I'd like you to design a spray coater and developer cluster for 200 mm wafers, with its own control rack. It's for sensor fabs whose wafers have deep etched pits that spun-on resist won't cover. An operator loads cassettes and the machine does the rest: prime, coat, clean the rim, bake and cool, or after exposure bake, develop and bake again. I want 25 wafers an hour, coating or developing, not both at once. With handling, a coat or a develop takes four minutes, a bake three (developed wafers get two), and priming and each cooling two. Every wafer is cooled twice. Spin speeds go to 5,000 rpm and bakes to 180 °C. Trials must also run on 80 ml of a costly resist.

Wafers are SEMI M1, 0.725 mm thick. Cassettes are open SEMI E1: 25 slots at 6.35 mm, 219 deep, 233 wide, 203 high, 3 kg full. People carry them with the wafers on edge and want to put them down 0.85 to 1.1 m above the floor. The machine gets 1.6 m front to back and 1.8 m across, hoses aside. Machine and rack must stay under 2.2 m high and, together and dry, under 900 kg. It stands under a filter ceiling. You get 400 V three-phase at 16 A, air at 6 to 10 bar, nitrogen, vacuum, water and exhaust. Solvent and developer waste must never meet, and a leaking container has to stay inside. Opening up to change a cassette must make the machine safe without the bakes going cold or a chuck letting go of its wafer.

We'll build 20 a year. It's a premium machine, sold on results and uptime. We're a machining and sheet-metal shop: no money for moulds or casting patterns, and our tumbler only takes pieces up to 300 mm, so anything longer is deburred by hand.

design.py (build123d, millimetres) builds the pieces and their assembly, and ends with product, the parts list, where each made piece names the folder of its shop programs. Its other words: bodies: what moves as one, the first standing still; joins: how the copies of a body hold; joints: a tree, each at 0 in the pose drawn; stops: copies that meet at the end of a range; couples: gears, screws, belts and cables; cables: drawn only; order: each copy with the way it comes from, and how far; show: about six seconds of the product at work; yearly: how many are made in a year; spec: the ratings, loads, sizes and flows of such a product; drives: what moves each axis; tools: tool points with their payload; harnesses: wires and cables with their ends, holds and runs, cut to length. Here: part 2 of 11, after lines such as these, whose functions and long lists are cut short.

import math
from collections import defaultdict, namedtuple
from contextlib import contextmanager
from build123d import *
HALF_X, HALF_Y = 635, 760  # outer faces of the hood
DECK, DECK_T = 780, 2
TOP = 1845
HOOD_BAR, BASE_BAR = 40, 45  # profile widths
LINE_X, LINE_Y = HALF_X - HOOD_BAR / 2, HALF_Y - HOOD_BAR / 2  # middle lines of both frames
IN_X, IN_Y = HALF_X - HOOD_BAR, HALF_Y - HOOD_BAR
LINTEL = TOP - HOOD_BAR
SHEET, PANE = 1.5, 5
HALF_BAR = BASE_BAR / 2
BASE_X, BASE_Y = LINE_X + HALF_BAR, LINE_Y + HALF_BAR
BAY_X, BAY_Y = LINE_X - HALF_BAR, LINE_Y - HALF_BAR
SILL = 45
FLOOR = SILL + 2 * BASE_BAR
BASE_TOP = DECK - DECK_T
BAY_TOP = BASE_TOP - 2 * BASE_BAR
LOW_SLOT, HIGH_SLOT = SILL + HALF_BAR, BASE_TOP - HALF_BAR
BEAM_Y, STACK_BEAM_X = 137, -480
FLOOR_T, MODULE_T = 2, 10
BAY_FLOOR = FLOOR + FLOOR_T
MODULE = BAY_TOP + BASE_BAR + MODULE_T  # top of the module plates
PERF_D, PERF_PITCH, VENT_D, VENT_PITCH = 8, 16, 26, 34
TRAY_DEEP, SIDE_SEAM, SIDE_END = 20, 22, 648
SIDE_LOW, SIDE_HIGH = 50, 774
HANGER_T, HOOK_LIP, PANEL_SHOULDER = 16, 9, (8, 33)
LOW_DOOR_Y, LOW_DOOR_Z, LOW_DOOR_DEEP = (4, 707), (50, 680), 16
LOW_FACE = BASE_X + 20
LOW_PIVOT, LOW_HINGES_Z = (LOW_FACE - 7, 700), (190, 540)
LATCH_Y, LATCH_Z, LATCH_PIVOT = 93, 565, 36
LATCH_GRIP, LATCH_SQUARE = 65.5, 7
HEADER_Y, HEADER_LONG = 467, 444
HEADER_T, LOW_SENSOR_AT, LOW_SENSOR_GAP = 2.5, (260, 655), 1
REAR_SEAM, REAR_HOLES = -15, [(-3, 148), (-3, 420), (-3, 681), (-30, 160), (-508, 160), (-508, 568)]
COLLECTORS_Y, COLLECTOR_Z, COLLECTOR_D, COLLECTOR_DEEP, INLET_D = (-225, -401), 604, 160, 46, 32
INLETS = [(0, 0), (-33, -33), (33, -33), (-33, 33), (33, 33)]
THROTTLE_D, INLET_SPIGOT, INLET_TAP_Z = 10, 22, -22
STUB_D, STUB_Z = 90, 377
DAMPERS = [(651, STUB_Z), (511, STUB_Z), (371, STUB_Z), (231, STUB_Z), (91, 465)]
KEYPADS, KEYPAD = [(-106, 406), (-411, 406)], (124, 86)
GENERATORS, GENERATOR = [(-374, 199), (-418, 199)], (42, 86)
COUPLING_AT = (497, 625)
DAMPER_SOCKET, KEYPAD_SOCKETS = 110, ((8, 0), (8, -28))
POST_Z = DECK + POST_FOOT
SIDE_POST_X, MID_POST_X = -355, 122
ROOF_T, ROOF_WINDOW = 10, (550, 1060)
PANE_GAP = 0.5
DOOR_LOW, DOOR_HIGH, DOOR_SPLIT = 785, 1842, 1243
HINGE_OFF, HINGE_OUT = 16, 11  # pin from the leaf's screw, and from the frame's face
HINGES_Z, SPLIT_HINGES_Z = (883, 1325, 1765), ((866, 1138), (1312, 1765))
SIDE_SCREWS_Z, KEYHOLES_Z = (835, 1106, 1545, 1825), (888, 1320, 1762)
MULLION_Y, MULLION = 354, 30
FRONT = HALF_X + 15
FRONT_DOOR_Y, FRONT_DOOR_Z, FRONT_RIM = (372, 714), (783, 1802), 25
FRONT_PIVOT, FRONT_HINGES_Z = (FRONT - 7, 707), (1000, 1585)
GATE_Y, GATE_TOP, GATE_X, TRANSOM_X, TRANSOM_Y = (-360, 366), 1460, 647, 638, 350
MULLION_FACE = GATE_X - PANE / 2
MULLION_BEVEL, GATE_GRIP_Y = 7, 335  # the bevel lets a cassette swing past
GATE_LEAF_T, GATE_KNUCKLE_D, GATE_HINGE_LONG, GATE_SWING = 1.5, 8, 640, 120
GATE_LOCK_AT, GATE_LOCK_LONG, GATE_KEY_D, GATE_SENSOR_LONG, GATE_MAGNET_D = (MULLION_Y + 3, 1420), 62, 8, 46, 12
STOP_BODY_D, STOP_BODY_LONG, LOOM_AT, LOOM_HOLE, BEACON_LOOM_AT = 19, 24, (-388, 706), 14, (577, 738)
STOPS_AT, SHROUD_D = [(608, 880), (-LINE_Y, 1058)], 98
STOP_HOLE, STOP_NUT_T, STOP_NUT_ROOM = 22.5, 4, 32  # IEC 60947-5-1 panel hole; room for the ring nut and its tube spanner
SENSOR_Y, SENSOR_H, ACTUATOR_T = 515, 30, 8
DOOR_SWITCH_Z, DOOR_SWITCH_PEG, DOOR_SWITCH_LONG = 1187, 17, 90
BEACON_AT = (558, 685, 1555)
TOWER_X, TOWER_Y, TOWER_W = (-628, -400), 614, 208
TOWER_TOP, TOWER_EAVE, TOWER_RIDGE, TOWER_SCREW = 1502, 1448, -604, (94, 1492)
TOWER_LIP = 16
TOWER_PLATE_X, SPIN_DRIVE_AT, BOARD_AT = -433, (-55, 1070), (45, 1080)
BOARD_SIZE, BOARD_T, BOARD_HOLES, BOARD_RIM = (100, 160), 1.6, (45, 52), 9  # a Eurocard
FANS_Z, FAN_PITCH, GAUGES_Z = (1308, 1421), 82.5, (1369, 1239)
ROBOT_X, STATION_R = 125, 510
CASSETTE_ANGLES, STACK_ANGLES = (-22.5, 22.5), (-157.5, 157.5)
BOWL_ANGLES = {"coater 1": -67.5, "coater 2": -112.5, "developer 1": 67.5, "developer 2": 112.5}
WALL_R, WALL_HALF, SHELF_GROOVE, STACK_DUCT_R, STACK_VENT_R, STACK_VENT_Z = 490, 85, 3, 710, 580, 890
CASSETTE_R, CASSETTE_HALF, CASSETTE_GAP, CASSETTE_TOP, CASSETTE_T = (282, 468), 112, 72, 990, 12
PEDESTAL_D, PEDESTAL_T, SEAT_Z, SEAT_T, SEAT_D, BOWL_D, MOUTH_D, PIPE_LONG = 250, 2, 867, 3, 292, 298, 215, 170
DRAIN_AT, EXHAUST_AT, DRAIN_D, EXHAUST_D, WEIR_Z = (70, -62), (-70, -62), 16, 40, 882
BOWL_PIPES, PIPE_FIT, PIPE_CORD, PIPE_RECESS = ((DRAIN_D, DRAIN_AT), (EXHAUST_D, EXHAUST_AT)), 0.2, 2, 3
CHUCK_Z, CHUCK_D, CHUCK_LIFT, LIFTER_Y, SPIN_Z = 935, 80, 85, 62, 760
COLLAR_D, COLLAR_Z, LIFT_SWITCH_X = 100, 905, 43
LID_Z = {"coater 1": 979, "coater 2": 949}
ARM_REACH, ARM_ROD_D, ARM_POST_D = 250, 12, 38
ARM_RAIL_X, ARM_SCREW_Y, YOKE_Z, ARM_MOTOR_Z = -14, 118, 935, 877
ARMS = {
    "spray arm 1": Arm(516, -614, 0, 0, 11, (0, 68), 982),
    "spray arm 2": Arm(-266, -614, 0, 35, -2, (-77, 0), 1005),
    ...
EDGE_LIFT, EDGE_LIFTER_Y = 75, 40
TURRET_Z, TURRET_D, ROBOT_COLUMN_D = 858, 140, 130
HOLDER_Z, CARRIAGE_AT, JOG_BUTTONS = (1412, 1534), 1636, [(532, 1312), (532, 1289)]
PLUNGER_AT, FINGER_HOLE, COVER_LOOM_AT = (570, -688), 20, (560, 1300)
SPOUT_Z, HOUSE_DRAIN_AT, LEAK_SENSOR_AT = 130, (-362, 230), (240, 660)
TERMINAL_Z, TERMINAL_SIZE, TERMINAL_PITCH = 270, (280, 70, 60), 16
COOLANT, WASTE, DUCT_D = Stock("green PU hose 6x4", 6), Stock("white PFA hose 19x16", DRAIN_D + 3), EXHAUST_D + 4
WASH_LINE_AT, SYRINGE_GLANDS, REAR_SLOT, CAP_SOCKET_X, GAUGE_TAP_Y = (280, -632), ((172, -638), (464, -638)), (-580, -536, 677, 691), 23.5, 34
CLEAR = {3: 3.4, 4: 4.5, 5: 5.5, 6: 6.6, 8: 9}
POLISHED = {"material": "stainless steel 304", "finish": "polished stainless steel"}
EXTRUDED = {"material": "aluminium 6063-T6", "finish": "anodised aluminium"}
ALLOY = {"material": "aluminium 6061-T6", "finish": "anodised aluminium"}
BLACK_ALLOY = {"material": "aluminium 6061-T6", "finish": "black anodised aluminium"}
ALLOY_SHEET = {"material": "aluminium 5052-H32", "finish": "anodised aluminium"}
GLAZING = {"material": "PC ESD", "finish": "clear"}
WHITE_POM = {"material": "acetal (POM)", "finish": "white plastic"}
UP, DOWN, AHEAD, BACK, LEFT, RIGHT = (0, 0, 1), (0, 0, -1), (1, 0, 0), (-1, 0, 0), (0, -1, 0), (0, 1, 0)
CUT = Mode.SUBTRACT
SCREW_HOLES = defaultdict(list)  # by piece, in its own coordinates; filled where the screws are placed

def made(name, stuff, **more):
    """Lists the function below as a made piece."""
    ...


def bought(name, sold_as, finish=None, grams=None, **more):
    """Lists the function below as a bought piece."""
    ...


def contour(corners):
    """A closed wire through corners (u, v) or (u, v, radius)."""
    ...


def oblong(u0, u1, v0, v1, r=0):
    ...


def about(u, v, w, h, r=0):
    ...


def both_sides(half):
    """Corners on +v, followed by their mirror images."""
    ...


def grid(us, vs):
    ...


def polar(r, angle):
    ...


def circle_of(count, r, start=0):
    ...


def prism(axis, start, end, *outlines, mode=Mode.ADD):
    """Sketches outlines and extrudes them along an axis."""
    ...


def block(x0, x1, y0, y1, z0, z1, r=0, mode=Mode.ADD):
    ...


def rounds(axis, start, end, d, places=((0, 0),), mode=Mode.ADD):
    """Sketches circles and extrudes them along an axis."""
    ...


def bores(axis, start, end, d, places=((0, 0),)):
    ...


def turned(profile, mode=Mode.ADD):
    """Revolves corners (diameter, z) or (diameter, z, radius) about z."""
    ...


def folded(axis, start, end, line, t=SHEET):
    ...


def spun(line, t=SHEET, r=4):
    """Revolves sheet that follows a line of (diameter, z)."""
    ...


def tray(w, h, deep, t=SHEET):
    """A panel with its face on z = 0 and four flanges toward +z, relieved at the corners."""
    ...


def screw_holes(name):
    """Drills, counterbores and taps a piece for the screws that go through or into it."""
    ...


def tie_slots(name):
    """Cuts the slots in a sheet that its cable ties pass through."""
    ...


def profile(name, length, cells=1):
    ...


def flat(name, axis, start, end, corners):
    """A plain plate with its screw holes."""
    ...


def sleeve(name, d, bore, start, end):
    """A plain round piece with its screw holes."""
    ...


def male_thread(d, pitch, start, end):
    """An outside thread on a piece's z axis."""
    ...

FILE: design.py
@made("Long beam", EXTRUDED)
def make_long_beam():
    return profile("Long beam", 2 * BAY_X, cells=2)


@made("Stack beam", EXTRUDED)
def make_stack_beam():
    return profile("Stack beam", BAY_Y - BEAM_Y - HALF_BAR)


@made("Module beam", EXTRUDED)
def make_module_beam():
    return profile("Module beam", BAY_Y - BEAM_Y - HALF_BAR)


@made("Base post", EXTRUDED)
def make_base_post():
    return profile("Base post", BAY_TOP - FLOOR, cells=2)


@made("Coater rear base post", EXTRUDED)
def make_coater_rear_base_post():
    return profile("Coater rear base post", BAY_TOP - FLOOR, cells=2)


@made("Developer rear base post", EXTRUDED)
def make_developer_rear_base_post():
    return profile("Developer rear base post", BAY_TOP - FLOOR, cells=2)


@made("Middle base post", EXTRUDED)
def make_middle_base_post():
    return profile("Middle base post", BAY_TOP - FLOOR, cells=2)


@bought("Levelling foot", "levelling foot 70, M12, 8 kN, with lock nut", "stainless steel", 345, threads=male_thread(12, 1.75, SILL, SILL + 33))
def make_levelling_foot():
    with BuildPart() as part:
        turned([(0, 0), (70, 0), (70, 5), (30, 12), (12, 12), (12, SILL + 33), (0, SILL + 33)])
        prism("z", 12, 20, circle_of(6, 11))
        prism("z", SILL - 10.8, SILL, circle_of(6, 11))
    return part.part


@made("Bay floor", POLISHED)
def make_bay_floor():
    """It lies on the lower rails, and the robot's foot clamps it."""
    with BuildPart() as part:
        block(-BAY_X + 1, BAY_X - 1, -BAY_Y - 35, BAY_Y + 35, FLOOR, BAY_FLOOR)
        prism("z", FLOOR, BAY_FLOOR, *[about(x, y, 94, 74, 2) for x, y in grid((-BAY_X, BAY_X), (-BAY_Y - 35, BAY_Y + 35))], mode=CUT)
        bores("z", FLOOR, BAY_FLOOR, WASTE.d + 7, [HOUSE_DRAIN_AT])
        tie_slots("Bay floor")
        screw_holes("Bay floor")
    return part.part


def bowl_centre(station):
    x, y = polar(STATION_R, BOWL_ANGLES[station])
    return ROBOT_X + x, y


def cup_centre(arm):
    x, y = polar(ARM_REACH, 90 + arm.facing + arm.swing)
    return arm.x + x, arm.y + y


def lid_lead_at(bowl):
    """Where a lid sensor's cable goes down through deck and module plate."""
    return tuple(round(v) for v in (Pos(*bowl_centre(bowl)) * lid_sensor_place(bowl)).position)[:2]


def module_plate(name, side):
    """Carries one side's spinners and arms under the deck."""
    with BuildPart() as part:
        prism("z", MODULE - MODULE_T, MODULE, oblong(-375, 588, side * 315, side * 712, 6))
        for x, y in map(bowl_centre, BOWL_ANGLES):
            if y * side > 0:
                prism("z", 0, MODULE, about(x, y, 66, 66, 6), mode=CUT)
                bores("z", 0, MODULE, 14, grid((x - 28, x, x + 28), [y - side * LIFTER_Y]))
                for d, (u, v) in BOWL_PIPES:
                    bores("z", 0, MODULE, d + 6, [(x - side * u, y - side * v)])
        for arm_name, arm in ARMS.items():
            if arm.y * side > 0:
                prism("z", 0, MODULE, about(arm.x - 10, arm.y + side * 62, 60, 50, 20), mode=CUT)
                bores("z", 0, MODULE, 28, [(arm.x, arm.y - side * (EDGE_LIFTER_Y if arm_name == "edge arm" else ARM_SCREW_Y))])
        if side < 0:
            bores("z", 0, MODULE, LOOM_HOLE, [WASH_LINE_AT, *map(lid_lead_at, LID_Z), (ROBOT_X + LIFT_SWITCH_X, ARMS["edge arm"].y + EDGE_LIFTER_Y)])
        screw_holes(name)
    return part.part


@made("Coater module plate", BLACK_ALLOY)
def make_coater_module_plate():
    return module_plate("Coater module plate", -1)


@made("Developer module plate", BLACK_ALLOY)
def make_developer_module_plate():
    return module_plate("Developer module plate", 1)


def deck_quarter(name, end, side):
    """Small holes round the spinners, large ones between robot, stacks and rear."""
    discs = [(*bowl_centre(bowl), PEDESTAL_D + 4) for bowl in BOWL_ANGLES] + [(*cup_centre(arm), 34) for arm in ARMS.values()]
    discs += [(ROBOT_X, 0, ROBOT_COLUMN_D + 16), *[(ROBOT_X + x, y, 60) for x, y in (polar(*at) for at in grid((STACK_DUCT_R, STACK_VENT_R), STACK_ANGLES))]]
    discs += [(*h.at[:2], h.d) for h in SCREW_HOLES[name]] + [(MID_POST_X, side * LINE_Y, CLEAR[8]), (LOOM_AT[0], side * LOOM_AT[1], LOOM_HOLE)]
    discs += [(*lid_lead_at(bowl), LOOM_HOLE) for bowl in LID_Z]
    windows = [(arm.x, arm.y - side * 30, 110, 236) for arm in ARMS.values()] + [(-540, side * TOWER_Y, 60, 120)]

    def free(x, y, d):
        return ((x - ROBOT_X) * end > d / 2 + 4
                and all(math.hypot(x - u, y - v) > (d + size) / 2 + 4 for u, v, size in discs)
                and all(abs(x - u) > (w + d) / 2 + 4 or abs(y - v) > (h + d) / 2 + 4 for u, v, w, h in windows))

    def beside(x, y, angle):
        """How far a place lies from a station's middle line, away from the machine's."""
        c, s = polar(1, angle)
        return abs(y * c) - (x - ROBOT_X) * s * math.copysign(1, c)

    small = [(x, side * y) for x, y in grid(range(-584, 590, PERF_PITCH), range(168, 710, PERF_PITCH))
             if beside(x, y, CASSETTE_ANGLES[1]) > CASSETTE_HALF + 8 and beside(x, y, STACK_ANGLES[1]) > 150 and y > 168 + (x < 350) * 120
             and (x > TOWER_X[1] + 10 or y < TOWER_Y - TOWER_W / 2 - 10)]
    large = [(x, side * (y + VENT_PITCH / 2 * (k % 2))) for k, x in enumerate(range(-545, 330, 30)) for y in range(20, 260, VENT_PITCH)]
    large = [(x, y) for x, y in large if abs(abs(y) - BEAM_Y) > 30 and (100 < math.hypot(x - ROBOT_X, y) < 260 + 100 * (x < 0) or beside(x, y, STACK_ANGLES[1]) < -150)]
    holes = [Wire.make_circle(d / 2, Plane((x, y, 0))) for d, places in ((PERF_D, small), (VENT_D, large)) for x, y in places if free(x, y, d)]
    with BuildPart() as part:
        with BuildSketch(mode=Mode.PRIVATE) as blank:
            with Locations(((ROBOT_X + end * (BASE_X + 0.5)) / 2, side * (BASE_Y + 0.5) / 2)):
                Rectangle(BASE_X - end * ROBOT_X - 0.5, BASE_Y - 0.5)
            for x, y, d in discs:
                with Locations((x, y)):
                    Circle(d / 2, mode=CUT)
            for x, y, w, h in windows:
                with Locations((x, y)):
                    RectangleRounded(w, h, 20, mode=CUT)
        extrude(Pos(0, 0, BASE_TOP) * Face(blank.face().outer_wire(), [*blank.face().inner_wires(), *holes]), DECK_T, dir=UP, clean=False)
    return part.part


@made("Coater 1 deck", POLISHED)
def make_coater_1_deck():
    return deck_quarter("Coater 1 deck", 1, -1)


@made("Coater 2 deck", POLISHED)
def make_coater_2_deck():
    return deck_quarter("Coater 2 deck", -1, -1)


@made("Developer 1 deck", POLISHED)
def make_developer_1_deck():
    return deck_quarter("Developer 1 deck", 1, 1)


@made("Developer 2 deck", POLISHED)
def make_developer_2_deck():
    return deck_quarter("Developer 2 deck", -1, 1)


# ---------------------------------------------------------------- lower skin


def tray_panel(name, w, h, deep, t=SHEET):
    with BuildPart() as part:
        tray(w, h, deep, t)
        screw_holes(name)
    return part.part


def side_panel(name, w):
    """The lip of its top flange hooks behind the hanger; a shoulder screw keeps its bottom flange against the lower rail."""
    half, relief = (SIDE_HIGH - SIDE_LOW) / 2, 2.5 * SHEET
    with BuildPart() as part:
        folded("x", relief - w / 2, w / 2 - relief, [(-half, TRAY_DEEP + 1), (-half, 0), (half, 0), (half, TRAY_DEEP), (half - HOOK_LIP, TRAY_DEEP)])
        folded("y", relief - half, half - 28 - HOOK_LIP, [(-w / 2, TRAY_DEEP), (-w / 2, 0), (w / 2, 0), (w / 2, TRAY_DEEP)])
        screw_holes(name)
    return part.part


@made("Long side panel", POLISHED)
def make_long_side_panel():
    return side_panel("Long side panel", SIDE_END + SIDE_SEAM - 2)


@made("Short side panel", POLISHED)
def make_short_side_panel():
    return side_panel("Short side panel", SIDE_END - SIDE_SEAM - 2)


@bought("Panel screw", "stainless shoulder screw 8 x 33, M5, low head", "stainless steel", 18, threads=male_thread(5, 0.8, 0, -10))
def make_panel_screw():
    d, long = PANEL_SHOULDER
    with BuildPart() as part:
        turned([(0, -10), (5, -10), (5, 0), (d, 0), (d, long), (13, long), (13, long + 3, 0.8), (0, long + 3)])
        prism("z", long, long + 3, circle_of(6, 2.3), mode=CUT)
    return part.part


@made("Panel hanger", ALLOY)
def make_panel_hanger():
    top = SIDE_HIGH - SHEET - HIGH_SLOT
    return flat("Panel hanger", "x", -610, 610, [(-8, 0), (top - HOOK_LIP, 0), (top - HOOK_LIP, 4), (top, 4), (top, HANGER_T), (-8, HANGER_T)])


def trim(name, length, wide=HOOD_BAR, deep=FRONT - HALF_X):
    """Polished rectangular tube on the front of the frame."""
    with BuildPart() as part:
        block(0, deep, -wide / 2, wide / 2, -length / 2, length / 2, 3)
        block(SHEET, deep - SHEET, SHEET - wide / 2, wide / 2 - SHEET, -length / 2, length / 2, 1.5, CUT)
        screw_holes(name)
    return part.part


@made("Corner strip", POLISHED)
def make_corner_strip():
    return trim("Corner strip", LOW_DOOR_Z[1] - LOW_DOOR_Z[0], 50, LOW_FACE - BASE_X)


def lower_door(side):
    """A tray centred on its origin, whose hinge edge is at +x on the left door and at -x on the right, and whose y is up."""
    (y0, y1), (z0, z1) = LOW_DOOR_Y, LOW_DOOR_Z
    with BuildPart() as part:
        tray(y1 - y0, z1 - z0, LOW_DOOR_DEEP)
        prism("z", 0, SHEET, about(side * ((y0 + y1) / 2 - LATCH_Y), LATCH_Z - (z0 + z1) / 2, 24, 100, 2), mode=CUT)
        prism("z", 2 * SHEET + 1, LOW_DOOR_DEEP, *[about(-side * (y1 - y0) / 2, z - (z0 + z1) / 2, 6, 50) for z in LOW_HINGES_Z], mode=CUT)
        screw_holes("Left lower door" if side < 0 else "Right lower door")
    return part.part


@made("Left lower door", POLISHED)
def make_left_lower_door():
    return lower_door(-1)


@made("Right lower door", POLISHED)
def make_right_lower_door():
    return lower_door(1)


def hidden_leaf(name, back, aside):
    """The fixed leaf of a concealed hinge: pin on z, foot on the post's inner face."""
    with BuildPart() as part:
        prism("z", -20, 20, [(4, -4, 3.9), (4, 3, 2.9), (-back + 18, 3), (-back + 18, aside), (-back - 10, aside), (-back - 10, aside - 5), (-back + 12, aside - 5), (-back + 12, -4)])
        block(-7, 5, -5, 5, -10.1, 10.1, mode=CUT)
        rounds("z", -20, 20, 4)
        screw_holes(name)
    return part.part


@bought("Lower hinge leaf", "concealed weld-on hinge, stainless", "stainless steel", 90, material="stainless steel 304")
def make_lower_hinge_leaf():
    return hidden_leaf("Lower hinge leaf", LOW_PIVOT[0] - LINE_X, BAY_Y - LOW_PIVOT[1])


@bought("Hinge flap", "concealed weld-on hinge, stainless", "stainless steel", 10, material="stainless steel 304")
def make_hinge_flap():
    with BuildPart() as part:
        prism("z", -10, 10, [(-3.5, 3.5, 3), (-3.5, -3.5, 3), (2.5, -3.5), (2.5, -10), (7 - SHEET, -10), (7 - SHEET, 3.5, 2)])
        bores("z", -10, 10, 4.1)
    return part.part


@bought("Latch housing", "swing handle latch with lock and cam", "chrome", 160)
def make_latch_housing():
    with BuildPart() as part:
        prism("x", -16.5, 16.5, [(-68, 0), (68, 0), (68, 3), (50, 10), (-62, 10), (-68, 5)])
        block(-11.8, 11.8, -49.8, 49.8, -10, 0, 2)
        bores("z", -10, 10, 10.1, [(0, LATCH_PIVOT)])
        screw_holes("Latch housing")
    return part.part


@bought("Latch lever", "swing handle latch with lock and cam", "chrome", 120)
def make_latch_lever():
    with BuildPart() as part:
        rounds("z", 10.1, 22, 26, [(0, LATCH_PIVOT)])
        block(-9, 9, -60, LATCH_PIVOT, 10.1, 19, 4)
        rounds("z", 19, 21, 15, [(0, -48)])
        prism("z", 17, 21, about(0, -48, 2, 8), mode=CUT)  # keyway
        rounds("z", -LATCH_GRIP, 11, 10, [(0, LATCH_PIVOT)])
        rounds("z", -14, -10.1, 16, [(0, LATCH_PIVOT)])
        prism("z", -LATCH_GRIP - 4, -LATCH_GRIP, about(0, LATCH_PIVOT, LATCH_SQUARE, LATCH_SQUARE))
        screw_holes("Latch lever")
    return part.part


@bought("Latch cam", "latch cam, 4 thick, for a square of 7", "zinc steel", 55)
def make_latch_cam():
    with BuildPart() as part:
        block(-9, 9, LATCH_PIVOT - 10, BAY_TOP - LATCH_Z + 6, -LATCH_GRIP - 4, -LATCH_GRIP, 4)
        prism("z", -LATCH_GRIP - 4, -LATCH_GRIP, about(0, LATCH_PIVOT, LATCH_SQUARE + 0.1, LATCH_SQUARE + 0.1), mode=CUT)
    return part.part


@made("Door header", POLISHED)
def make_door_header():
    """A lower door shuts against it; it carries that door's safety switch."""
    with BuildPart() as part:
        folded("y", -HEADER_LONG / 2, HEADER_LONG / 2, [(LOW_FACE - LOW_DOOR_DEEP, LOW_SENSOR_AT[1] - 13), (LOW_FACE - LOW_DOOR_DEEP, BAY_TOP), (LINE_X - 12, BAY_TOP)], HEADER_T)
        screw_holes("Door header")
    return part.part


def rear_panel(name, corners):
    """One of the four flat sheets that share the service openings."""
    face = ("x", -BASE_X - SHEET, -BASE_X)
    windows = [about(y, STUB_Z + 102, 85, 67, 8) for y, _ in DAMPERS[:4]]
    windows += [oblong(68, 114, 298, 420, 14), oblong(37, 560, 0, 224, 6), oblong(610, 700, 528, 695, 12), oblong(*REAR_SLOT, 6.9)]
    windows += [about(y, z, KEYPAD[0] + 1, KEYPAD[1] + 1, 4) for y, z in KEYPADS] + [about(-396, 199, 90, 90, 4)]
    with BuildPart() as part:
        prism(*face, corners)
        prism(*face, *windows, mode=CUT)
        bores(*face, 116, DAMPERS)
        bores(*face, COLLECTOR_D + 12, grid(COLLECTORS_Y, [COLLECTOR_Z]))
        bores(*face, 23, [COUPLING_AT])
        bores(*face, 5.5, REAR_HOLES)
        screw_holes(name)
    return part.part


@made("Upper coater rear panel", POLISHED)
def make_upper_coater_rear_panel():
    return rear_panel("Upper coater rear panel", oblong(-BASE_Y, REAR_SEAM - 0.5, COLLECTOR_Z + 0.5, BASE_TOP))


@made("Lower coater rear panel", POLISHED)
def make_lower_coater_rear_panel():
    return rear_panel("Lower coater rear panel", oblong(-BASE_Y, REAR_SEAM - 0.5, SILL, COLLECTOR_Z - 0.5))


@made("Upper exhaust rear panel", POLISHED)
def make_upper_exhaust_rear_panel():
    return rear_panel("Upper exhaust rear panel", oblong(REAR_SEAM + 0.5, BASE_Y, STUB_Z + 0.5, BASE_TOP))


@made("Lower exhaust rear panel", POLISHED)
def make_lower_exhaust_rear_panel():
    return rear_panel("Lower exhaust rear panel", oblong(REAR_SEAM + 0.5, BASE_Y, SILL, STUB_Z - 0.5))


@made("Damper plate", POLISHED)
def make_damper_plate():
    with BuildPart() as part:
        folded("z", 300, 660, [(-BAY_X - 34, REAR_SEAM + BASE_BAR), (-BAY_X + 2, REAR_SEAM + BASE_BAR), (-BAY_X + 2, BAY_Y), (-BAY_X - 34, BAY_Y)], 2)
        bores("x", -BAY_X, -BAY_X + 2, STUB_D + 1, DAMPERS)
        bores("x", -BAY_X, -BAY_X + 2, 12.5, [COUPLING_AT])
        bores("x", -BAY_X, -BAY_X + 2, 20, [(y, z + DAMPER_SOCKET) for y, z in DAMPERS])
        prism("x", -BAY_X, -BAY_X + 2, oblong(610, 700, 540, 640, 12), mode=CUT)
        tie_slots("Damper plate")
        screw_holes("Damper plate")
    return part.part


@made("Collector plate", POLISHED)
def make_collector_plate():
    with BuildPart() as part:
        folded("z", 142, 684, [(-BAY_X - 34, -BAY_Y), (-BAY_X + 2, -BAY_Y), (-BAY_X + 2, REAR_SEAM - 8)], 2)
        bores("x", -BAY_X, -BAY_X + 2, COLLECTOR_D - 3, grid(COLLECTORS_Y, [COLLECTOR_Z]))
        bores("x", -BAY_X, -BAY_X + 2, 22, [(y - u, z + v) for y, z in KEYPADS for u, v in KEYPAD_SOCKETS])
        prism("x", -BAY_X, -BAY_X + 2, about(-396, 199, 88, 88, 2), oblong(*REAR_SLOT, 2), mode=CUT)
        tie_slots("Collector plate")
        screw_holes("Collector plate")
    return part.part


@bought("Exhaust damper", "PP throttle valve DN90 with socket and 24 V actuator", "black plastic", 650, material="PP")
def make_exhaust_damper():
    """Its flange lies on z = 0, with the socket toward +z."""
    with BuildPart() as part:
        turned([(84, -50), (STUB_D, -50), (STUB_D, 0), (112, 0), (112, 50), (STUB_D, 50), (STUB_D, 15), (84, 15)])
        block(-38, 38, 52, 135, 0, 36, 5)
        block(-1, 1, -43, 43, -48, 12)
        screw_holes("Exhaust damper")
    return part.part


@made("Exhaust stub", {"material": "PP", "finish": "#c4bd98 plastic"})
def make_exhaust_stub():
    with BuildPart() as part:
        turned([(82, 16), (STUB_D - 2, 16), (STUB_D - 0.1, 19), (STUB_D - 0.1, 50), (100, 50), (100, 78), (96, 80), (96, 86), (STUB_D, 88), (STUB_D, 120), (82, 120)])
    return part.part


@made("Exhaust collector", POLISHED)
def make_exhaust_collector():
    """Its heel is centred in the plate's bore."""
    with BuildPart() as part:
        spun([(0, -2), (COLLECTOR_D, -2), (COLLECTOR_D, COLLECTOR_DEEP)], 2)
        bores("z", -2, 0, INLET_D, INLETS)
        bores("z", -2, 0, 8, [(0, -58)])
    return part.part


@made("Inlet block", {"material": "PP", "finish": "black plastic"})
def make_inlet_block():
    """Behind a collector. The bowl's exhaust hose is clipped on the middle inlet's spigot. Three inlets draw from the media bay, through throttles that leave
    the bowl most of the flow; the one that the primer's ejector blows into is shut toward the bay."""
    with BuildPart() as part:
        prism("z", -42, -2, about(0, 0, COLLECTOR_D + 15, 140, 20))
        rounds("z", -42 - INLET_SPIGOT, -42, EXHAUST_D)
        bores("z", -42 - INLET_SPIGOT, -2, INLET_D, INLETS[:1])
        bores("z", -34, -2, INLET_D, INLETS[1:])
        bores("z", -42, -34, THROTTLE_D, INLETS[2:])
        bores("y", INLETS[-1][1], 70, 6, [(x, INLET_TAP_Z) for x, y in INLETS if y > 0])  # for the tubes of gauge and pressure switch
        bores("x", -(COLLECTOR_D + 15) / 2, INLETS[1][0], 8, [(INLETS[1][1], INLET_TAP_Z)])  # for the primer's ejector
        screw_holes("Inlet block")
    return part.part


@bought("Primer ejector", "PTFE vacuum ejector with suction check valve, -0.8 bar, outlet M10 x 1", "white plastic", 50, threads=male_thread(10, 1, 0, -15))
def make_primer_ejector():
    """It empties the priming chamber straight into the solvent exhaust."""
    with BuildPart() as part:
        turned([(5, -15), (10, -15), (10, 0), (22, 0), (22, 60, 2), (0, 60), (0, 52), (5, 52)])
        bores("y", 0, 11, 6, [(0, 25), (0, 50)])
    return part.part


@bought("Pump controller", "dosing pump controller with keypad and two valve outputs, 24 V 30 W", "white plastic", 450)
def make_pump_controller():
    with BuildPart() as part:
        prism("z", 0, 47, about(0, 0, *KEYPAD, 4))
        block(-63, -45, -44, 44, 0, 45.2, mode=CUT)
        prism("z", 46, 47, about(0, 11, 56, 15), mode=CUT)
        with BuildSketch(Plane.XY.offset(47)):
            with Locations((48, 17), (48, 3), (-10, -8), (10, -8), (-20, -26), (0, -26), (20, -26)):
                Ellipse(7.5, 4)
        extrude(amount=0.8)
        screw_holes("Pump controller")
    return part.part


@bought("Ultrasonic generator", "ultrasonic nozzle generator 60 kHz, 24 V 15 W", "light grey plastic", 600)
def make_ultrasonic_generator():
    with BuildPart() as part:
        prism("z", -110, 34, about(0, 0, *GENERATOR, 3))
        prism("z", 0, 3, about(0, 0, GENERATOR[0], 110, 3))
        rounds("z", 34, 41, 10, [(0, -8)])
        rounds("z", 34, 36, 6, [(0, 10), (0, 26)])
        screw_holes("Ultrasonic generator")
    return part.part


@bought("Water coupling", "bulkhead quick coupling, stainless, M12", "stainless steel", 110, threads=male_thread(12, 1.75, 0, -18))
def make_water_coupling():
    with BuildPart() as part:
        turned([(7, -18), (12, -18), (12, 0), (13.8, 0), (13.8, 62), (17, 62), (17, 80), (19, 80), (19, 105), (12, 105), (12, 85), (7, 85)])
        prism("z", 48, 60, circle_of(6, 11))
        bores("z", 48, 60, 7)
    return part.part


@bought("Nut M12", "ISO4032 M12", "stainless steel")
def make_nut_m12():
    with BuildPart() as part:
        prism("z", 0, 10.8, circle_of(6, 10.4))
        bores("z", 0, 10.8, 12)
    return part.part


# ---------------------------------------------------------------- hood


@made("Hood coater rear corner", EXTRUDED)
def make_hood_coater_rear_corner():
    return profile("Hood coater rear corner", TOP - POST_Z)


@made("Hood developer rear corner", EXTRUDED)
def make_hood_developer_rear_corner():
    return profile("Hood developer rear corner", TOP - POST_Z)


@made("Hood coater front corner", EXTRUDED)
def make_hood_coater_front_corner():
    return profile("Hood coater front corner", TOP - POST_Z)


@made("Hood developer front corner", EXTRUDED)
def make_hood_developer_front_corner():
    return profile("Hood developer front corner", TOP - POST_Z)


@made("Hood coater middle post", EXTRUDED)
def make_hood_coater_middle_post():
    return profile("Hood coater middle post", LINTEL - POST_Z)


@made("Hood developer middle post", EXTRUDED)
def make_hood_developer_middle_post():
    return profile("Hood developer middle post", LINTEL - POST_Z)


@made("Hood side post", EXTRUDED)
def make_hood_side_post():
    return profile("Hood side post", LINTEL - POST_Z)

@made("Hood rear post", EXTRUDED)
def make_hood_rear_post():
    return profile("Hood rear post", LINTEL - POST_Z)


@made("Hood side rail", EXTRUDED)
def make_hood_side_rail():
    return profile("Hood side rail", 2 * IN_X)


@made("Hood rear rail", EXTRUDED)
def make_hood_rear_rail():
    return profile("Hood rear rail", 2 * IN_Y)


@made("Hood front rail", EXTRUDED)
def make_hood_front_rail():
    return profile("Hood front rail", 2 * IN_Y)


@bought("Post foot", "profile foot connector 40 x 40, die-cast, with M8 draw bolt", "grey paint", 75, threads=male_thread(8, 1.25, DECK - 3, DECK - 19) + male_thread(8, 1.25, POST_Z, POST_Z + 22))
def make_post_foot():
    with BuildPart() as part:
        prism("z", DECK, POST_Z, about(0, 0, HOOD_BAR, HOOD_BAR, 3))
        rounds("z", DECK - 19, POST_Z + 22, 8)
    return part.part


@bought("Post stud", "ROD M8x55")
def make_post_stud():
    return sleeve("Post stud", 8, 0, -55, 0)


def mullion_section():
    """Its y runs outward; the groove takes the transom pane, and the gate shuts on its face."""
    back, inner, outer = LINE_X - 10, MULLION_Y - MULLION / 2, MULLION_Y + MULLION / 2
    bevel_deep = MULLION_BEVEL / math.tan(math.radians(CASSETTE_ANGLES[1]))
    with BuildSketch() as section:
        add(Face(contour([(back, inner, 1), (MULLION_FACE - bevel_deep, inner), (MULLION_FACE, inner + MULLION_BEVEL, 1), (MULLION_FACE, outer, 1), (back, outer, 1)])))
        with Locations((TRANSOM_X, 0)):
            Rectangle(PANE + 0.1, 2 * TRANSOM_Y + 1, mode=CUT)
    return section.sketch


@made("Mullion", {**EXTRUDED, "finish": "polished aluminium"})
def make_mullion():
    with BuildPart() as part:
        extrude(mullion_section(), (LINTEL - DECK) / 2, both=True)
        screw_holes("Mullion")
    return part.part


@made("Fascia", POLISHED)
def make_fascia():
    return trim("Fascia", 2 * HALF_Y)


@made("Left corner trim", POLISHED)
def make_left_corner_trim():
    return trim("Left corner trim", LINTEL - DECK - 6)


@made("Right corner trim", POLISHED)
def make_right_corner_trim():
    return trim("Right corner trim", LINTEL - DECK - 6)


@made("Roof", {"material": "PVC", "finish": "#6f74a8 clear"})
def make_roof():
    with BuildPart() as part:
        block(7 - HALF_X, HALF_X - 7, 2 - HALF_Y, HALF_Y - 2, TOP, TOP + ROOF_T)
        prism("z", TOP, TOP + ROOF_T, about(0, 0, *ROOF_WINDOW, 8), mode=CUT)
        screw_holes("Roof")
    return part.part


@made("Upper side panel", POLISHED)
def make_upper_side_panel():
    with BuildPart() as part:
        prism("y", -SHEET / 2, SHEET / 2, oblong(-HALF_X, SIDE_POST_X + 14, DECK + 1, TOP))
        prism("y", -SHEET, SHEET, *[about(SIDE_POST_X + 8, z - 17, 40, 32, 3) for z in HINGES_Z], mode=CUT)
        screw_holes("Upper side panel")
    return part.part


@made("Rear pane", GLAZING)
def make_rear_pane():
    """It hangs on keyholes."""
    with BuildPart() as part:
        prism("z", 0, PANE, oblong(1 - HALF_Y / 2, HALF_Y / 2 - 1, POST_Z, DOOR_HIGH))
        bores("z", 0, PANE, 11, [(x, z - 13) for x, z in grid((20 - HALF_Y / 2, HALF_Y / 2 - 20), KEYHOLES_Z)])
        prism("z", 0, PANE, *[about(x, z - 6, 5.2, 12) for x, z in grid((20 - HALF_Y / 2, HALF_Y / 2 - 20), KEYHOLES_Z)], mode=CUT)
        screw_holes("Rear pane")
    return part.part


def side_door(name, x0, x1, z0=DOOR_LOW, z1=DOOR_HIGH):
    return flat(name, "y", -PANE / 2, PANE / 2, oblong(x0, x1, z0, z1, 2))


REAR_PIN, FRONT_PIN = SIDE_POST_X + HINGE_OFF, LINE_X - HINGE_OFF


@made("Rear side door", GLAZING)
def make_rear_side_door():
    return side_door("Rear side door", REAR_PIN + 6, MID_POST_X - 1.5)


@made("Front side door", GLAZING)
def make_front_side_door():
    return side_door("Front side door", MID_POST_X + 1.5, FRONT_PIN - 6)


@made("Syringe door", GLAZING)
def make_syringe_door():
    with BuildPart() as part:
        prism("y", -PANE / 2, PANE / 2, oblong(MID_POST_X + 1.5, FRONT_PIN - 6, DOOR_SPLIT + 1.5, DOOR_HIGH, 2))
        bores("y", -PANE / 2, PANE / 2, FINGER_HOLE, JOG_BUTTONS)  # the syringe is jogged with the door locked
        screw_holes("Syringe door")
    return part.part


@made("Coater door", GLAZING)
def make_coater_door():
    return side_door("Coater door", MID_POST_X + 1.5, FRONT_PIN - 6, z1=DOOR_SPLIT - 1.5)


def hinge_pin_half(name, hand):
    """On the frame's face, z = 0; the door lies toward x of that hand."""
    with BuildPart() as part:
        prism("z", 0, 12, about(-hand * (HINGE_OFF - 1), -17, 24, 30, 3))
        rounds("y", -32, 0, 10, [(0, HINGE_OUT)])
        rounds("y", 0, 26, 5, [(0, HINGE_OUT)])
        screw_holes(name)
    return part.part


def hinge_door_half(name, hand):
    with BuildPart() as part:
        prism("z", PANE_GAP + PANE, 14, about(hand * (HINGE_OFF - 1), 16, 24, 28, 3))
        rounds("y", 0, 30, 10, [(0, HINGE_OUT)])
        bores("y", 0, 27, 5.1, [(0, HINGE_OUT)])
        screw_holes(name)
    return part.part


@bought("Left hinge pin", "flag hinge, left, chromed zinc", "chrome", 60)
def make_left_hinge_pin():
    return hinge_pin_half("Left hinge pin", 1)


@bought("Left hinge flag", "flag hinge, left, chromed zinc", "chrome", 40)
def make_left_hinge_flag():
    return hinge_door_half("Left hinge flag", 1)


@bought("Right hinge pin", "flag hinge, right, chromed zinc", "chrome", 60)
def make_right_hinge_pin():
    return hinge_pin_half("Right hinge pin", -1)


@bought("Right hinge flag", "flag hinge, right, chromed zinc", "chrome", 40)
def make_right_hinge_flag():
    return hinge_door_half("Right hinge flag", -1)


@bought("Magnet catch", "magnetic door catch 20 N", "black plastic", 30)
def make_magnet_catch():
    return flat("Magnet catch", "z", 0, 15, about(0, 0, 33, 38, 3))


@bought("Catch plate", "strike plate for magnetic catch, self-adhesive", "zinc steel", 18)
def make_catch_plate():
    return flat("Catch plate", "z", 0, 4, about(0, 0, 18, 36, 3))


@bought("Interlock switch", "guard-locking safety switch 24 V 8 W", "black plastic", 380)
def make_interlock_switch():
    """It hangs under z = 0; the key enters near its +x end."""
    with BuildPart() as part:
        block(-50, 50, -15, 15, -52, 0, 3)
        block(30, 42, -15, 15, -38, -22, mode=CUT)
        rounds("x", -66, -50, 18, [(0, -30)])
        for skin in ((-15, -13.5), (13.5, 15)):  # on each face: the head's seam, the rating plate's recess, two sunk screws and the lid's small ones
            prism("y", *skin, oblong(21, 22, -52, 0), about(-29, -28, 32, 26, 2), mode=CUT)
            bores("y", *skin, 10, grid([11], (-9, -45)))
            rounds("y", *skin, 8, grid([11], (-9, -45)))
            bores("y", *skin, 3, [*grid([11], (-9, -45)), *grid([-8], (-14, -47))])
        screw_holes("Interlock switch")
    return part.part


@bought("Door switch", "guard-locking key safety switch 24 V 6 W, with lock monitoring, locating peg and spring terminals", "black plastic", 190)
def make_door_switch():
    """It lies on z = 0; the key enters at -x, over the solenoid."""
    with BuildPart() as part:
        block(-15, 15, 25 - DOOR_SWITCH_LONG, 25, 0, 22, 3)
        block(-15, 7, -8, 8, 8, 14, mode=CUT)
        rounds("z", -5, 0, 5, [(0, -DOOR_SWITCH_PEG)])
        screw_holes("Door switch")
    return part.part


@bought("Interlock key", "key for safety switch", "stainless steel", 25)
def make_interlock_key():
    with BuildPart() as part:
        prism("z", 0, 4.5, about(0, 0, 14, 44, 2))
        prism("z", 4.5, 26, about(0, 0, 3, 12))
        screw_holes("Interlock key")
    return part.part


@made("Interlock cover", POLISHED)
def make_interlock_cover():
    """A length of rectangular tube that the switch slides into."""
    with BuildPart() as part:
        prism("x", -122, 24, oblong(-17.5, 17.5, -55, 0, SHEET + 1))
        prism("x", -122, 24, oblong(SHEET - 17.5, 17.5 - SHEET, SHEET - 55, -SHEET, 1), mode=CUT)
        screw_holes("Interlock cover")
    return part.part


@bought("Door sensor", "coded electromagnetic guard-locking switch 500 N, 24 V 6 W, with lock monitoring, latch 18 N, 8-pin M8 plug for series wiring", "black plastic", 420)
def make_door_sensor():
    return flat("Door sensor", "y", -53, 53, oblong(-12, FRONT - SHEET - PANE - ACTUATOR_T - LINE_X, -SENSOR_H, 0))


@bought("Door actuator", "coded actuator with armature, 88 x 18 x 8, for electromagnetic guard-locking switch", "zinc steel", 90)
def make_door_actuator():
    return flat("Door actuator", "z", 0, ACTUATOR_T, about(0, 0, 18, 88, 3))


@made("Front door frame", POLISHED)
def make_front_door_frame():
    """Its hinge edge is at +x."""
    w, h = FRONT_DOOR_Y[1] - FRONT_DOOR_Y[0], FRONT_DOOR_Z[1] - FRONT_DOOR_Z[0]
    with BuildPart() as part:
        tray(w, h, 13)
        prism("z", 0, SHEET, about(0, 0, w - 2 * FRONT_RIM, h - 2 * FRONT_RIM, 4), mode=CUT)
        prism("z", 2 * SHEET + 1, 13, *[about(w / 2, z - sum(FRONT_DOOR_Z) / 2, 6, 50) for z in FRONT_HINGES_Z], mode=CUT)
    return part.part


def front_pane(name, side):
    with BuildPart() as part:
        prism("x", FRONT - SHEET - PANE, FRONT - SHEET, oblong(side * (FRONT_DOOR_Y[0] + 6), side * (FRONT_DOOR_Y[1] - 19), FRONT_DOOR_Z[0] + 6, FRONT_DOOR_Z[1] - 6, 2))
        if side > 0:
            bores("x", HALF_X, FRONT, 112, STOPS_AT[:1])
        screw_holes(name)
    return part.part


@made("Left front pane", GLAZING)
def make_left_front_pane():
    return front_pane("Left front pane", -1)


@made("Right front pane", GLAZING)
def make_right_front_pane():
    return front_pane("Right front pane", 1)


@bought("Front hinge leaf", "concealed weld-on hinge, stainless", "stainless steel", 80, material="stainless steel 304")
def make_front_hinge_leaf():
    return hidden_leaf("Front hinge leaf", FRONT_PIVOT[0] - LINE_X, IN_Y - FRONT_PIVOT[1])


@made("Load gate", GLAZING)
def make_load_gate():
    """It swings out, and frees the whole opening between deck, mullions and transom."""
    with BuildPart() as part:
        prism("x", MULLION_FACE, MULLION_FACE + PANE, oblong(*GATE_Y, FRONT_DOOR_Z[0], GATE_TOP, 2))
        bores("x", MULLION_FACE, MULLION_FACE + PANE, GATE_KEY_D + 0.1, [GATE_LOCK_AT])
    return part.part


GATE_HINGE = "continuous hinge 640, stainless, pin 4"


def gate_hinge_half(leaf, first):
    """A leaf with every other one of nine knuckles; the pin lies on z."""
    pitch = GATE_HINGE_LONG / 9
    prism("z", -GATE_HINGE_LONG / 2, GATE_HINGE_LONG / 2, leaf)
    rounds("z", -GATE_HINGE_LONG / 2, GATE_HINGE_LONG / 2, GATE_KNUCKLE_D)
    for k in range(first - 4, 5, 2):
        bores("z", (k - 0.5) * pitch - 0.05, (k + 0.5) * pitch + 0.05, 9.6)


@bought("Gate hinge leaf", GATE_HINGE, "polished stainless steel", 420, material="stainless steel 304")
def make_gate_hinge_leaf():
    """It lies on the mullion's outer side, out of the cassette's way."""
    with BuildPart() as part:
        gate_hinge_half(oblong(-34, 0, -GATE_KNUCKLE_D / 2, GATE_LEAF_T - GATE_KNUCKLE_D / 2), 1)
        rounds("z", -GATE_HINGE_LONG / 2, GATE_HINGE_LONG / 2, 4)
        screw_holes("Gate hinge leaf")
    return part.part


@bought("Gate hinge flap", GATE_HINGE, "polished stainless steel", 250, material="stainless steel 304")
def make_gate_hinge_flap():
    with BuildPart() as part:
        gate_hinge_half(oblong(0.5, 0.5 + GATE_LEAF_T, 0, 24), 0)
        bores("z", -GATE_HINGE_LONG / 2, GATE_HINGE_LONG / 2, 4.1)
    return part.part


GUARD_SENSOR = "coded magnetic safety switch M12 x 1 with latch 18 N, two reed contacts 24 V, 8-pin M12 plug for series wiring"


@bought("Gate sensor", GUARD_SENSOR, "grey plastic", 18, threads=male_thread(12, 1, 0, GATE_SENSOR_LONG - 4))
def make_gate_sensor():
    with BuildPart() as part:
        turned([(0, 0), (12, 0), (12, GATE_SENSOR_LONG - 4), (10, GATE_SENSOR_LONG - 4), (10, GATE_SENSOR_LONG), (0, GATE_SENSOR_LONG)])
    return part.part


@bought("Gate magnet", "coded magnet 12 x 5 for magnetic safety switch", "grey plastic", 4)
def make_gate_magnet():
    return sleeve("Gate magnet", GATE_MAGNET_D, 0, 0, PANE)


@bought("Gate lock", "guard-locking safety switch for pin actuator, 500 N, 24 V 6 W, with lock monitoring, latch 18 N, nose M18 x 1, 8-pin M12 plug for series wiring", "black plastic", 170,
        threads=male_thread(18, 1, 0, -14))
def make_gate_lock():
    with BuildPart() as part:
        turned([(0, 4), (10, 4), (10, -11), (13, -14), (18, -14), (18, 0), (26, 0), (26, GATE_LOCK_LONG - 10, 2), (10, GATE_LOCK_LONG - 10), (10, GATE_LOCK_LONG), (0, GATE_LOCK_LONG)])
    return part.part


@bought("Gate key", "coded pin actuator with flat head, for guard-locking safety switch", "stainless steel", 15)
def make_gate_key():
    """Its head lies outside the gate, on z = 0; the lock grips the neck behind its tip."""
    tip = LINE_X - 14 - MULLION_FACE - PANE
    with BuildPart() as part:
        turned([(0, 1.5), (16, 1.5), (16, 0), (GATE_KEY_D, 0), (GATE_KEY_D, -PANE), (6, -PANE), (6, tip + 10), (4, tip + 9), (4, tip + 5), (6, tip + 5), (6, tip, 2), (0, tip)])
    return part.part


@made("Gate grip", GLAZING)
def make_gate_grip():
    return flat("Gate grip", "z", GATE_TOP - 10, GATE_TOP, oblong(MULLION_FACE + PANE, MULLION_FACE + PANE + 15, -GATE_GRIP_Y, GATE_GRIP_Y))


@made("Transom pane", GLAZING)
def make_transom_pane():
    return flat("Transom pane", "x", TRANSOM_X - PANE / 2, TRANSOM_X + PANE / 2, oblong(-TRANSOM_Y, TRANSOM_Y, GATE_TOP - 10, LINTEL, 2))


@made("Stop shroud", WHITE_POM)
def make_stop_shroud():
    with BuildPart() as part:
        turned([(22.3, 0), (SHROUD_D, 0), (SHROUD_D, 35), (92, 60, 5), (76, 60, 2), (72, 6, 2), (22.3, 6)])
        screw_holes("Stop shroud")
    return part.part


@bought("Stop nut", "slotted ring nut M22 x 1, 28 x 4", "zinc steel", 7, threads=[{"male": False, "d": 22, "pitch": 1, "from": [0, 0, 0], "to": [0, 0, STOP_NUT_T]}])
def make_stop_nut():
    with BuildPart() as part:
        turned(oblong(22, 28, 0, STOP_NUT_T))
        prism("z", 0, STOP_NUT_T, *[about(*at, 3, 3) for at in circle_of(4, 14.3)], mode=CUT)
    return part.part


@bought("Stop button", "one-piece emergency stop button M22 x 1, 30 deep, with 2 NC inside its barrel and 8 m of cable", "#d8202a plastic", 60, threads=male_thread(22, 1, 6, -8))
def make_stop_button():
    with BuildPart() as part:
        turned([(0, -STOP_BODY_LONG), (STOP_BODY_D, -STOP_BODY_LONG), (STOP_BODY_D, -8), (22, -8), (22, 6), (32, 6), (32, 26), (20, 26), (20, 32), (39, 32), (39, 46, 5), (26, 47), (26, 46.2), (23, 46.2), (23, 47.2), (0, 48)])
    return part.part


@made("Stop can", POLISHED)
def make_stop_can():
    """Its face is z = 0."""
    with BuildPart() as part:
        turned([(STOP_NUT_ROOM, 0), (SHROUD_D, 0), (SHROUD_D, -62), (SHROUD_D - 6, -62), (SHROUD_D - 6, -6), (STOP_NUT_ROOM, -6)])
        screw_holes("Stop can")
    return part.part


@made("Stop can foot", POLISHED)
def make_stop_can_foot():
    y, z = STOPS_AT[0]
    with BuildPart() as part:
        folded("y", y - 65, y + 65, [(LINE_X - 12, z - 30), (LINE_X - 12, DECK), (LINE_X + 12, DECK)], 2)
        bores("x", IN_X, LINE_X, SHROUD_D, [(y, z)])
        screw_holes("Stop can foot")
    return part.part


@made("Stop cheek", {**POLISHED, "finish": "brushed stainless steel"})
def make_stop_cheek():
    return flat("Stop cheek", "y", -SHEET / 2, SHEET / 2, both_sides([(0.5, 50), (50, 50, 14)]))


def beacon_tier(z0, z1):
    return sleeve("", 66, 8, z0, z1)


BEACON = "signal tower 70, 24 V, three lamps"


@bought("Beacon base", BEACON, "black plastic", 120)
def make_beacon_base():
    """With the tie rod and the cap that hold the lamps."""
    with BuildPart() as part:
        turned([(0, 0), (66, 0), (66, 32), (8, 32), (8, 194), (66, 194), (66, 207), (0, 207)])
        screw_holes("Beacon base")
    return part.part


@bought("Green lamp", BEACON, "#12934a plastic", 70)
def make_green_lamp():
    return beacon_tier(32, 86)


@bought("Amber lamp", BEACON, "#f29a12 plastic", 70)
def make_amber_lamp():
    return beacon_tier(86, 140)


@bought("Red lamp", BEACON, "#d8142c plastic", 70)
def make_red_lamp():
    return beacon_tier(140, 194)


@made("Beacon bracket", POLISHED)
def make_beacon_bracket():
    x, y, z = BEACON_AT
    with BuildPart() as part:
        folded("y", y - 36, LINE_Y + 12, [(IN_X, z - 60), (IN_X, z), (x - 36, z)], 2)
        bores("z", z - 2, z, LOOM_HOLE, [(x, y), BEACON_LOOM_AT])
        screw_holes("Beacon bracket")
    return part.part


# ---------------------------------------------------------------- corner towers


@made("Tower base", ALLOY)
def make_tower_base():
    half = TOWER_W / 2 - SHEET
    with BuildPart() as part:
        block(TOWER_X[0] + SHEET, TOWER_X[1] - SHEET - 0.5, -half, half, DECK, DECK + 12, 4)
        prism("z", DECK, DECK + 12, about(-540, 0, 60, 120, 20), mode=CUT)
        screw_holes("Tower base")
    return part.part


def tower_slope():
    prism("y", -TOWER_W / 2, TOWER_W / 2, [(TOWER_RIDGE, TOWER_TOP), (TOWER_X[1], TOWER_EAVE), (TOWER_X[1], TOWER_TOP)], mode=CUT)


def tower_shell(name, count):
    """The back and one side; it comes off toward the rear, and bares drive and board."""
    (back, front), half = TOWER_X, TOWER_W / 2
    with BuildPart() as part:
        folded("z", DECK, TOWER_TOP, [(front, half), (back, half), (back, -half)])
        tower_slope()
        for z in FANS_Z[:count]:
            prism("x", back, back + SHEET, about(0, z, 86, 86, 30), mode=CUT)
        bores("x", back, back + SHEET, CLEAR[3], [TOWER_SCREW])  # only the free corner has its screw
        screw_holes(name)
    return part.part


def tower_front(name, count):
    """The front, the roof and the other side."""
    (back, front), half = TOWER_X, TOWER_W / 2
    with BuildPart() as part:
        folded("z", DECK, TOWER_TOP, [(back + SHEET, -half), (front, -half), (front, 2.5 * SHEET - half)])
        tower_slope()
        block(front - 2.5 * SHEET, front, -half, 0, TOWER_EAVE - 2.5 * SHEET, TOWER_TOP, mode=CUT)
        folded("y", 2.5 * SHEET - half, half - SHEET, [(front, DECK), (front, TOWER_EAVE), (TOWER_RIDGE, TOWER_TOP), (back + SHEET, TOWER_TOP), (back + SHEET, TOWER_TOP - TOWER_LIP)])
        block(back, back + 4 * SHEET, half - 2.5 * SHEET, half, DECK, TOWER_TOP, mode=CUT)  # clears the shell's bend
        bores("x", front - SHEET, front, 100, grid([0], GAUGES_Z[:count]))
        screw_holes(name)
    return part.part


@made("Coater tower shell", POLISHED)
def make_coater_tower_shell():
    return tower_shell("Coater tower shell", 2)


@made("Developer tower shell", POLISHED)
def make_developer_tower_shell():
    return tower_shell("Developer tower shell", 1)


@made("Coater tower front", POLISHED)
def make_coater_tower_front():
    return tower_front("Coater tower front", 2)


@made("Developer tower front", POLISHED)
def make_developer_tower_front():
    return tower_front("Developer tower front", 1)


@made("Tower plate", ALLOY_SHEET)
def make_tower_plate():
    """The axis board lies over its window."""
    with BuildPart() as part:
        folded("y", -100, 100, [(-465, DECK + 12), (TOWER_PLATE_X + 3, DECK + 12), (TOWER_PLATE_X + 3, 1175)], 3)
        prism("x", TOWER_PLATE_X, TOWER_PLATE_X + 3, about(*BOARD_AT, BOARD_SIZE[0] - 2 * BOARD_RIM, BOARD_SIZE[1] + 6, 3), mode=CUT)
        screw_holes("Tower plate")
    return part.part


@made("Axis board", {"material": "FR4", "finish": "green plastic"})
def make_axis_board():
    """Five servo stages and one for a stepper, on the CAN bus."""
    return flat("Axis board", "z", 0, BOARD_T, about(0, 0, *BOARD_SIZE, 2))


@made("Process board", {"material": "FR4", "finish": "green plastic"})
def make_process_board():
    """Reads the plates' Pt100, switches heaters, dampers and beacon, and feeds the nodes of the CAN bus."""
    return flat("Process board", "z", 0, BOARD_T, about(0, 0, *BOARD_SIZE, 2))


@bought("Spin drive", "two-axis servo drive 230 V 800 W, with line filter, braking resistor, two-channel safe stop input (SS1, STO), CAN and 24 V logic supply", "dark grey plastic", 1700)
def make_spin_drive():
    """Air rises through the fins in its side."""
    with BuildPart() as part:
        prism("z", 0, 135, about(0, 0, 85, 160, 3))
        prism("y", -80, 80, *[oblong(22, 42.5, z, z + 5) for z in range(8, 80, 8)], mode=CUT)
        prism("z", 134, 135, about(0, 50, 44, 16, 1), mode=CUT)
        rounds("z", 135, 136, 6, grid((-15, -5, 5, 15), [32]))
        screw_holes("Spin drive")
    return part.part


@bought("Fan", "fan 92 x 25, 24 V 3 W", "black plastic", 100)
def make_fan():
    with BuildPart() as part:
        prism("z", 0, 25, about(0, 0, 92, 92, 5))
        bores("z", 0, 25, 88)
        rounds("z", 0, 22, 36)
        prism("z", 3, 20, *[[polar(16, a), polar(45, a + 15), polar(45, a + 50), polar(16, a + 35)] for a in range(0, 360, 60)])
        screw_holes("Fan")
    return part.part


@bought("Fan guard", "wire fan guard 92", "chrome", 25)
def make_fan_guard():
    with BuildPart() as part:
        with BuildSketch():
            for r in (44, 36, 28, 20, 12):
                Circle(r + 0.8)
                Circle(r - 0.8, mode=CUT)
            for angle in (45, -45):
                Rectangle(FAN_PITCH * math.sqrt(2), 3, rotation=angle)
            with GridLocations(FAN_PITCH, FAN_PITCH, 2, 2):
                Circle(4.5)
        extrude(amount=1.6)
        screw_holes("Fan guard")
    return part.part


@bought("Gauge", "differential pressure gauge 120, 0 to 500 Pa, with clamp collar", "dark grey paint", 510, inside="light grey plastic")
def make_gauge():
    with BuildPart() as part:
        turned([(0, -40), (100, -40), (100, 0), (120, 0), (120, 14, 3), (102, 14), (102, 10), (0, 10)])
        with BuildSketch(Plane.XY.offset(10)):
            with Locations((0, -40)):
                with PolarLocations(62, 11, 60, 60, endpoint=True):
                    Rectangle(8, 0.8)
            with Locations((-22, -28), (22, -28), (0, -42)):
                Circle(4)
        extrude(amount=-1, mode=CUT)
        prism("z", 10, 11, [(-13, -18), (-11, -18), (-30, 14)])
    return part.part


# ---------------------------------------------------------------- spinners


def cylinder_body(name, stroke, pitch, rod, side_ports=()):
    """A three-rod guided air cylinder: the body lies under its mounting face, z = 0, with a switch along it that reports both ends of the stroke."""
    with BuildPart() as part:
        prism("z", -stroke - 36, 0, about(0, 0, 2 * pitch + rod + 14, 2.5 * rod, 3))
        prism("z", -stroke - 30, -20, about(0, 0, 2 * pitch + rod + 4.2, rod + 4.2), mode=CUT)
        bores("z", -20, 0, rod + 0.1, grid((-pitch, 0, pitch), [0]))
        if side_ports:
            bores("y", 1.25 * rod - 4, 1.25 * rod, 4, grid([-pitch], side_ports))
            prism("z", -stroke - 28, -12, about(pitch, 1.25 * rod, 6, 6))
        else:
            prism("z", -stroke - 36, -20, about(LIFT_SWITCH_X, 0, 6, 6))
            bores("z", -stroke - 36, -stroke - 32, 6, grid((-TERMINAL_PITCH / 2, TERMINAL_PITCH / 2), [0]))
        screw_holes(name)
    return part.part


def cylinder_rods(name, piston, tip, pitch, rod):
    with BuildPart() as part:
        prism("z", piston, piston + 10, about(0, 0, 2 * pitch + rod + 4, rod + 4))
        rounds("z", piston, tip, rod, grid((-pitch, 0, pitch), [0]))
        screw_holes(name)
    return part.part
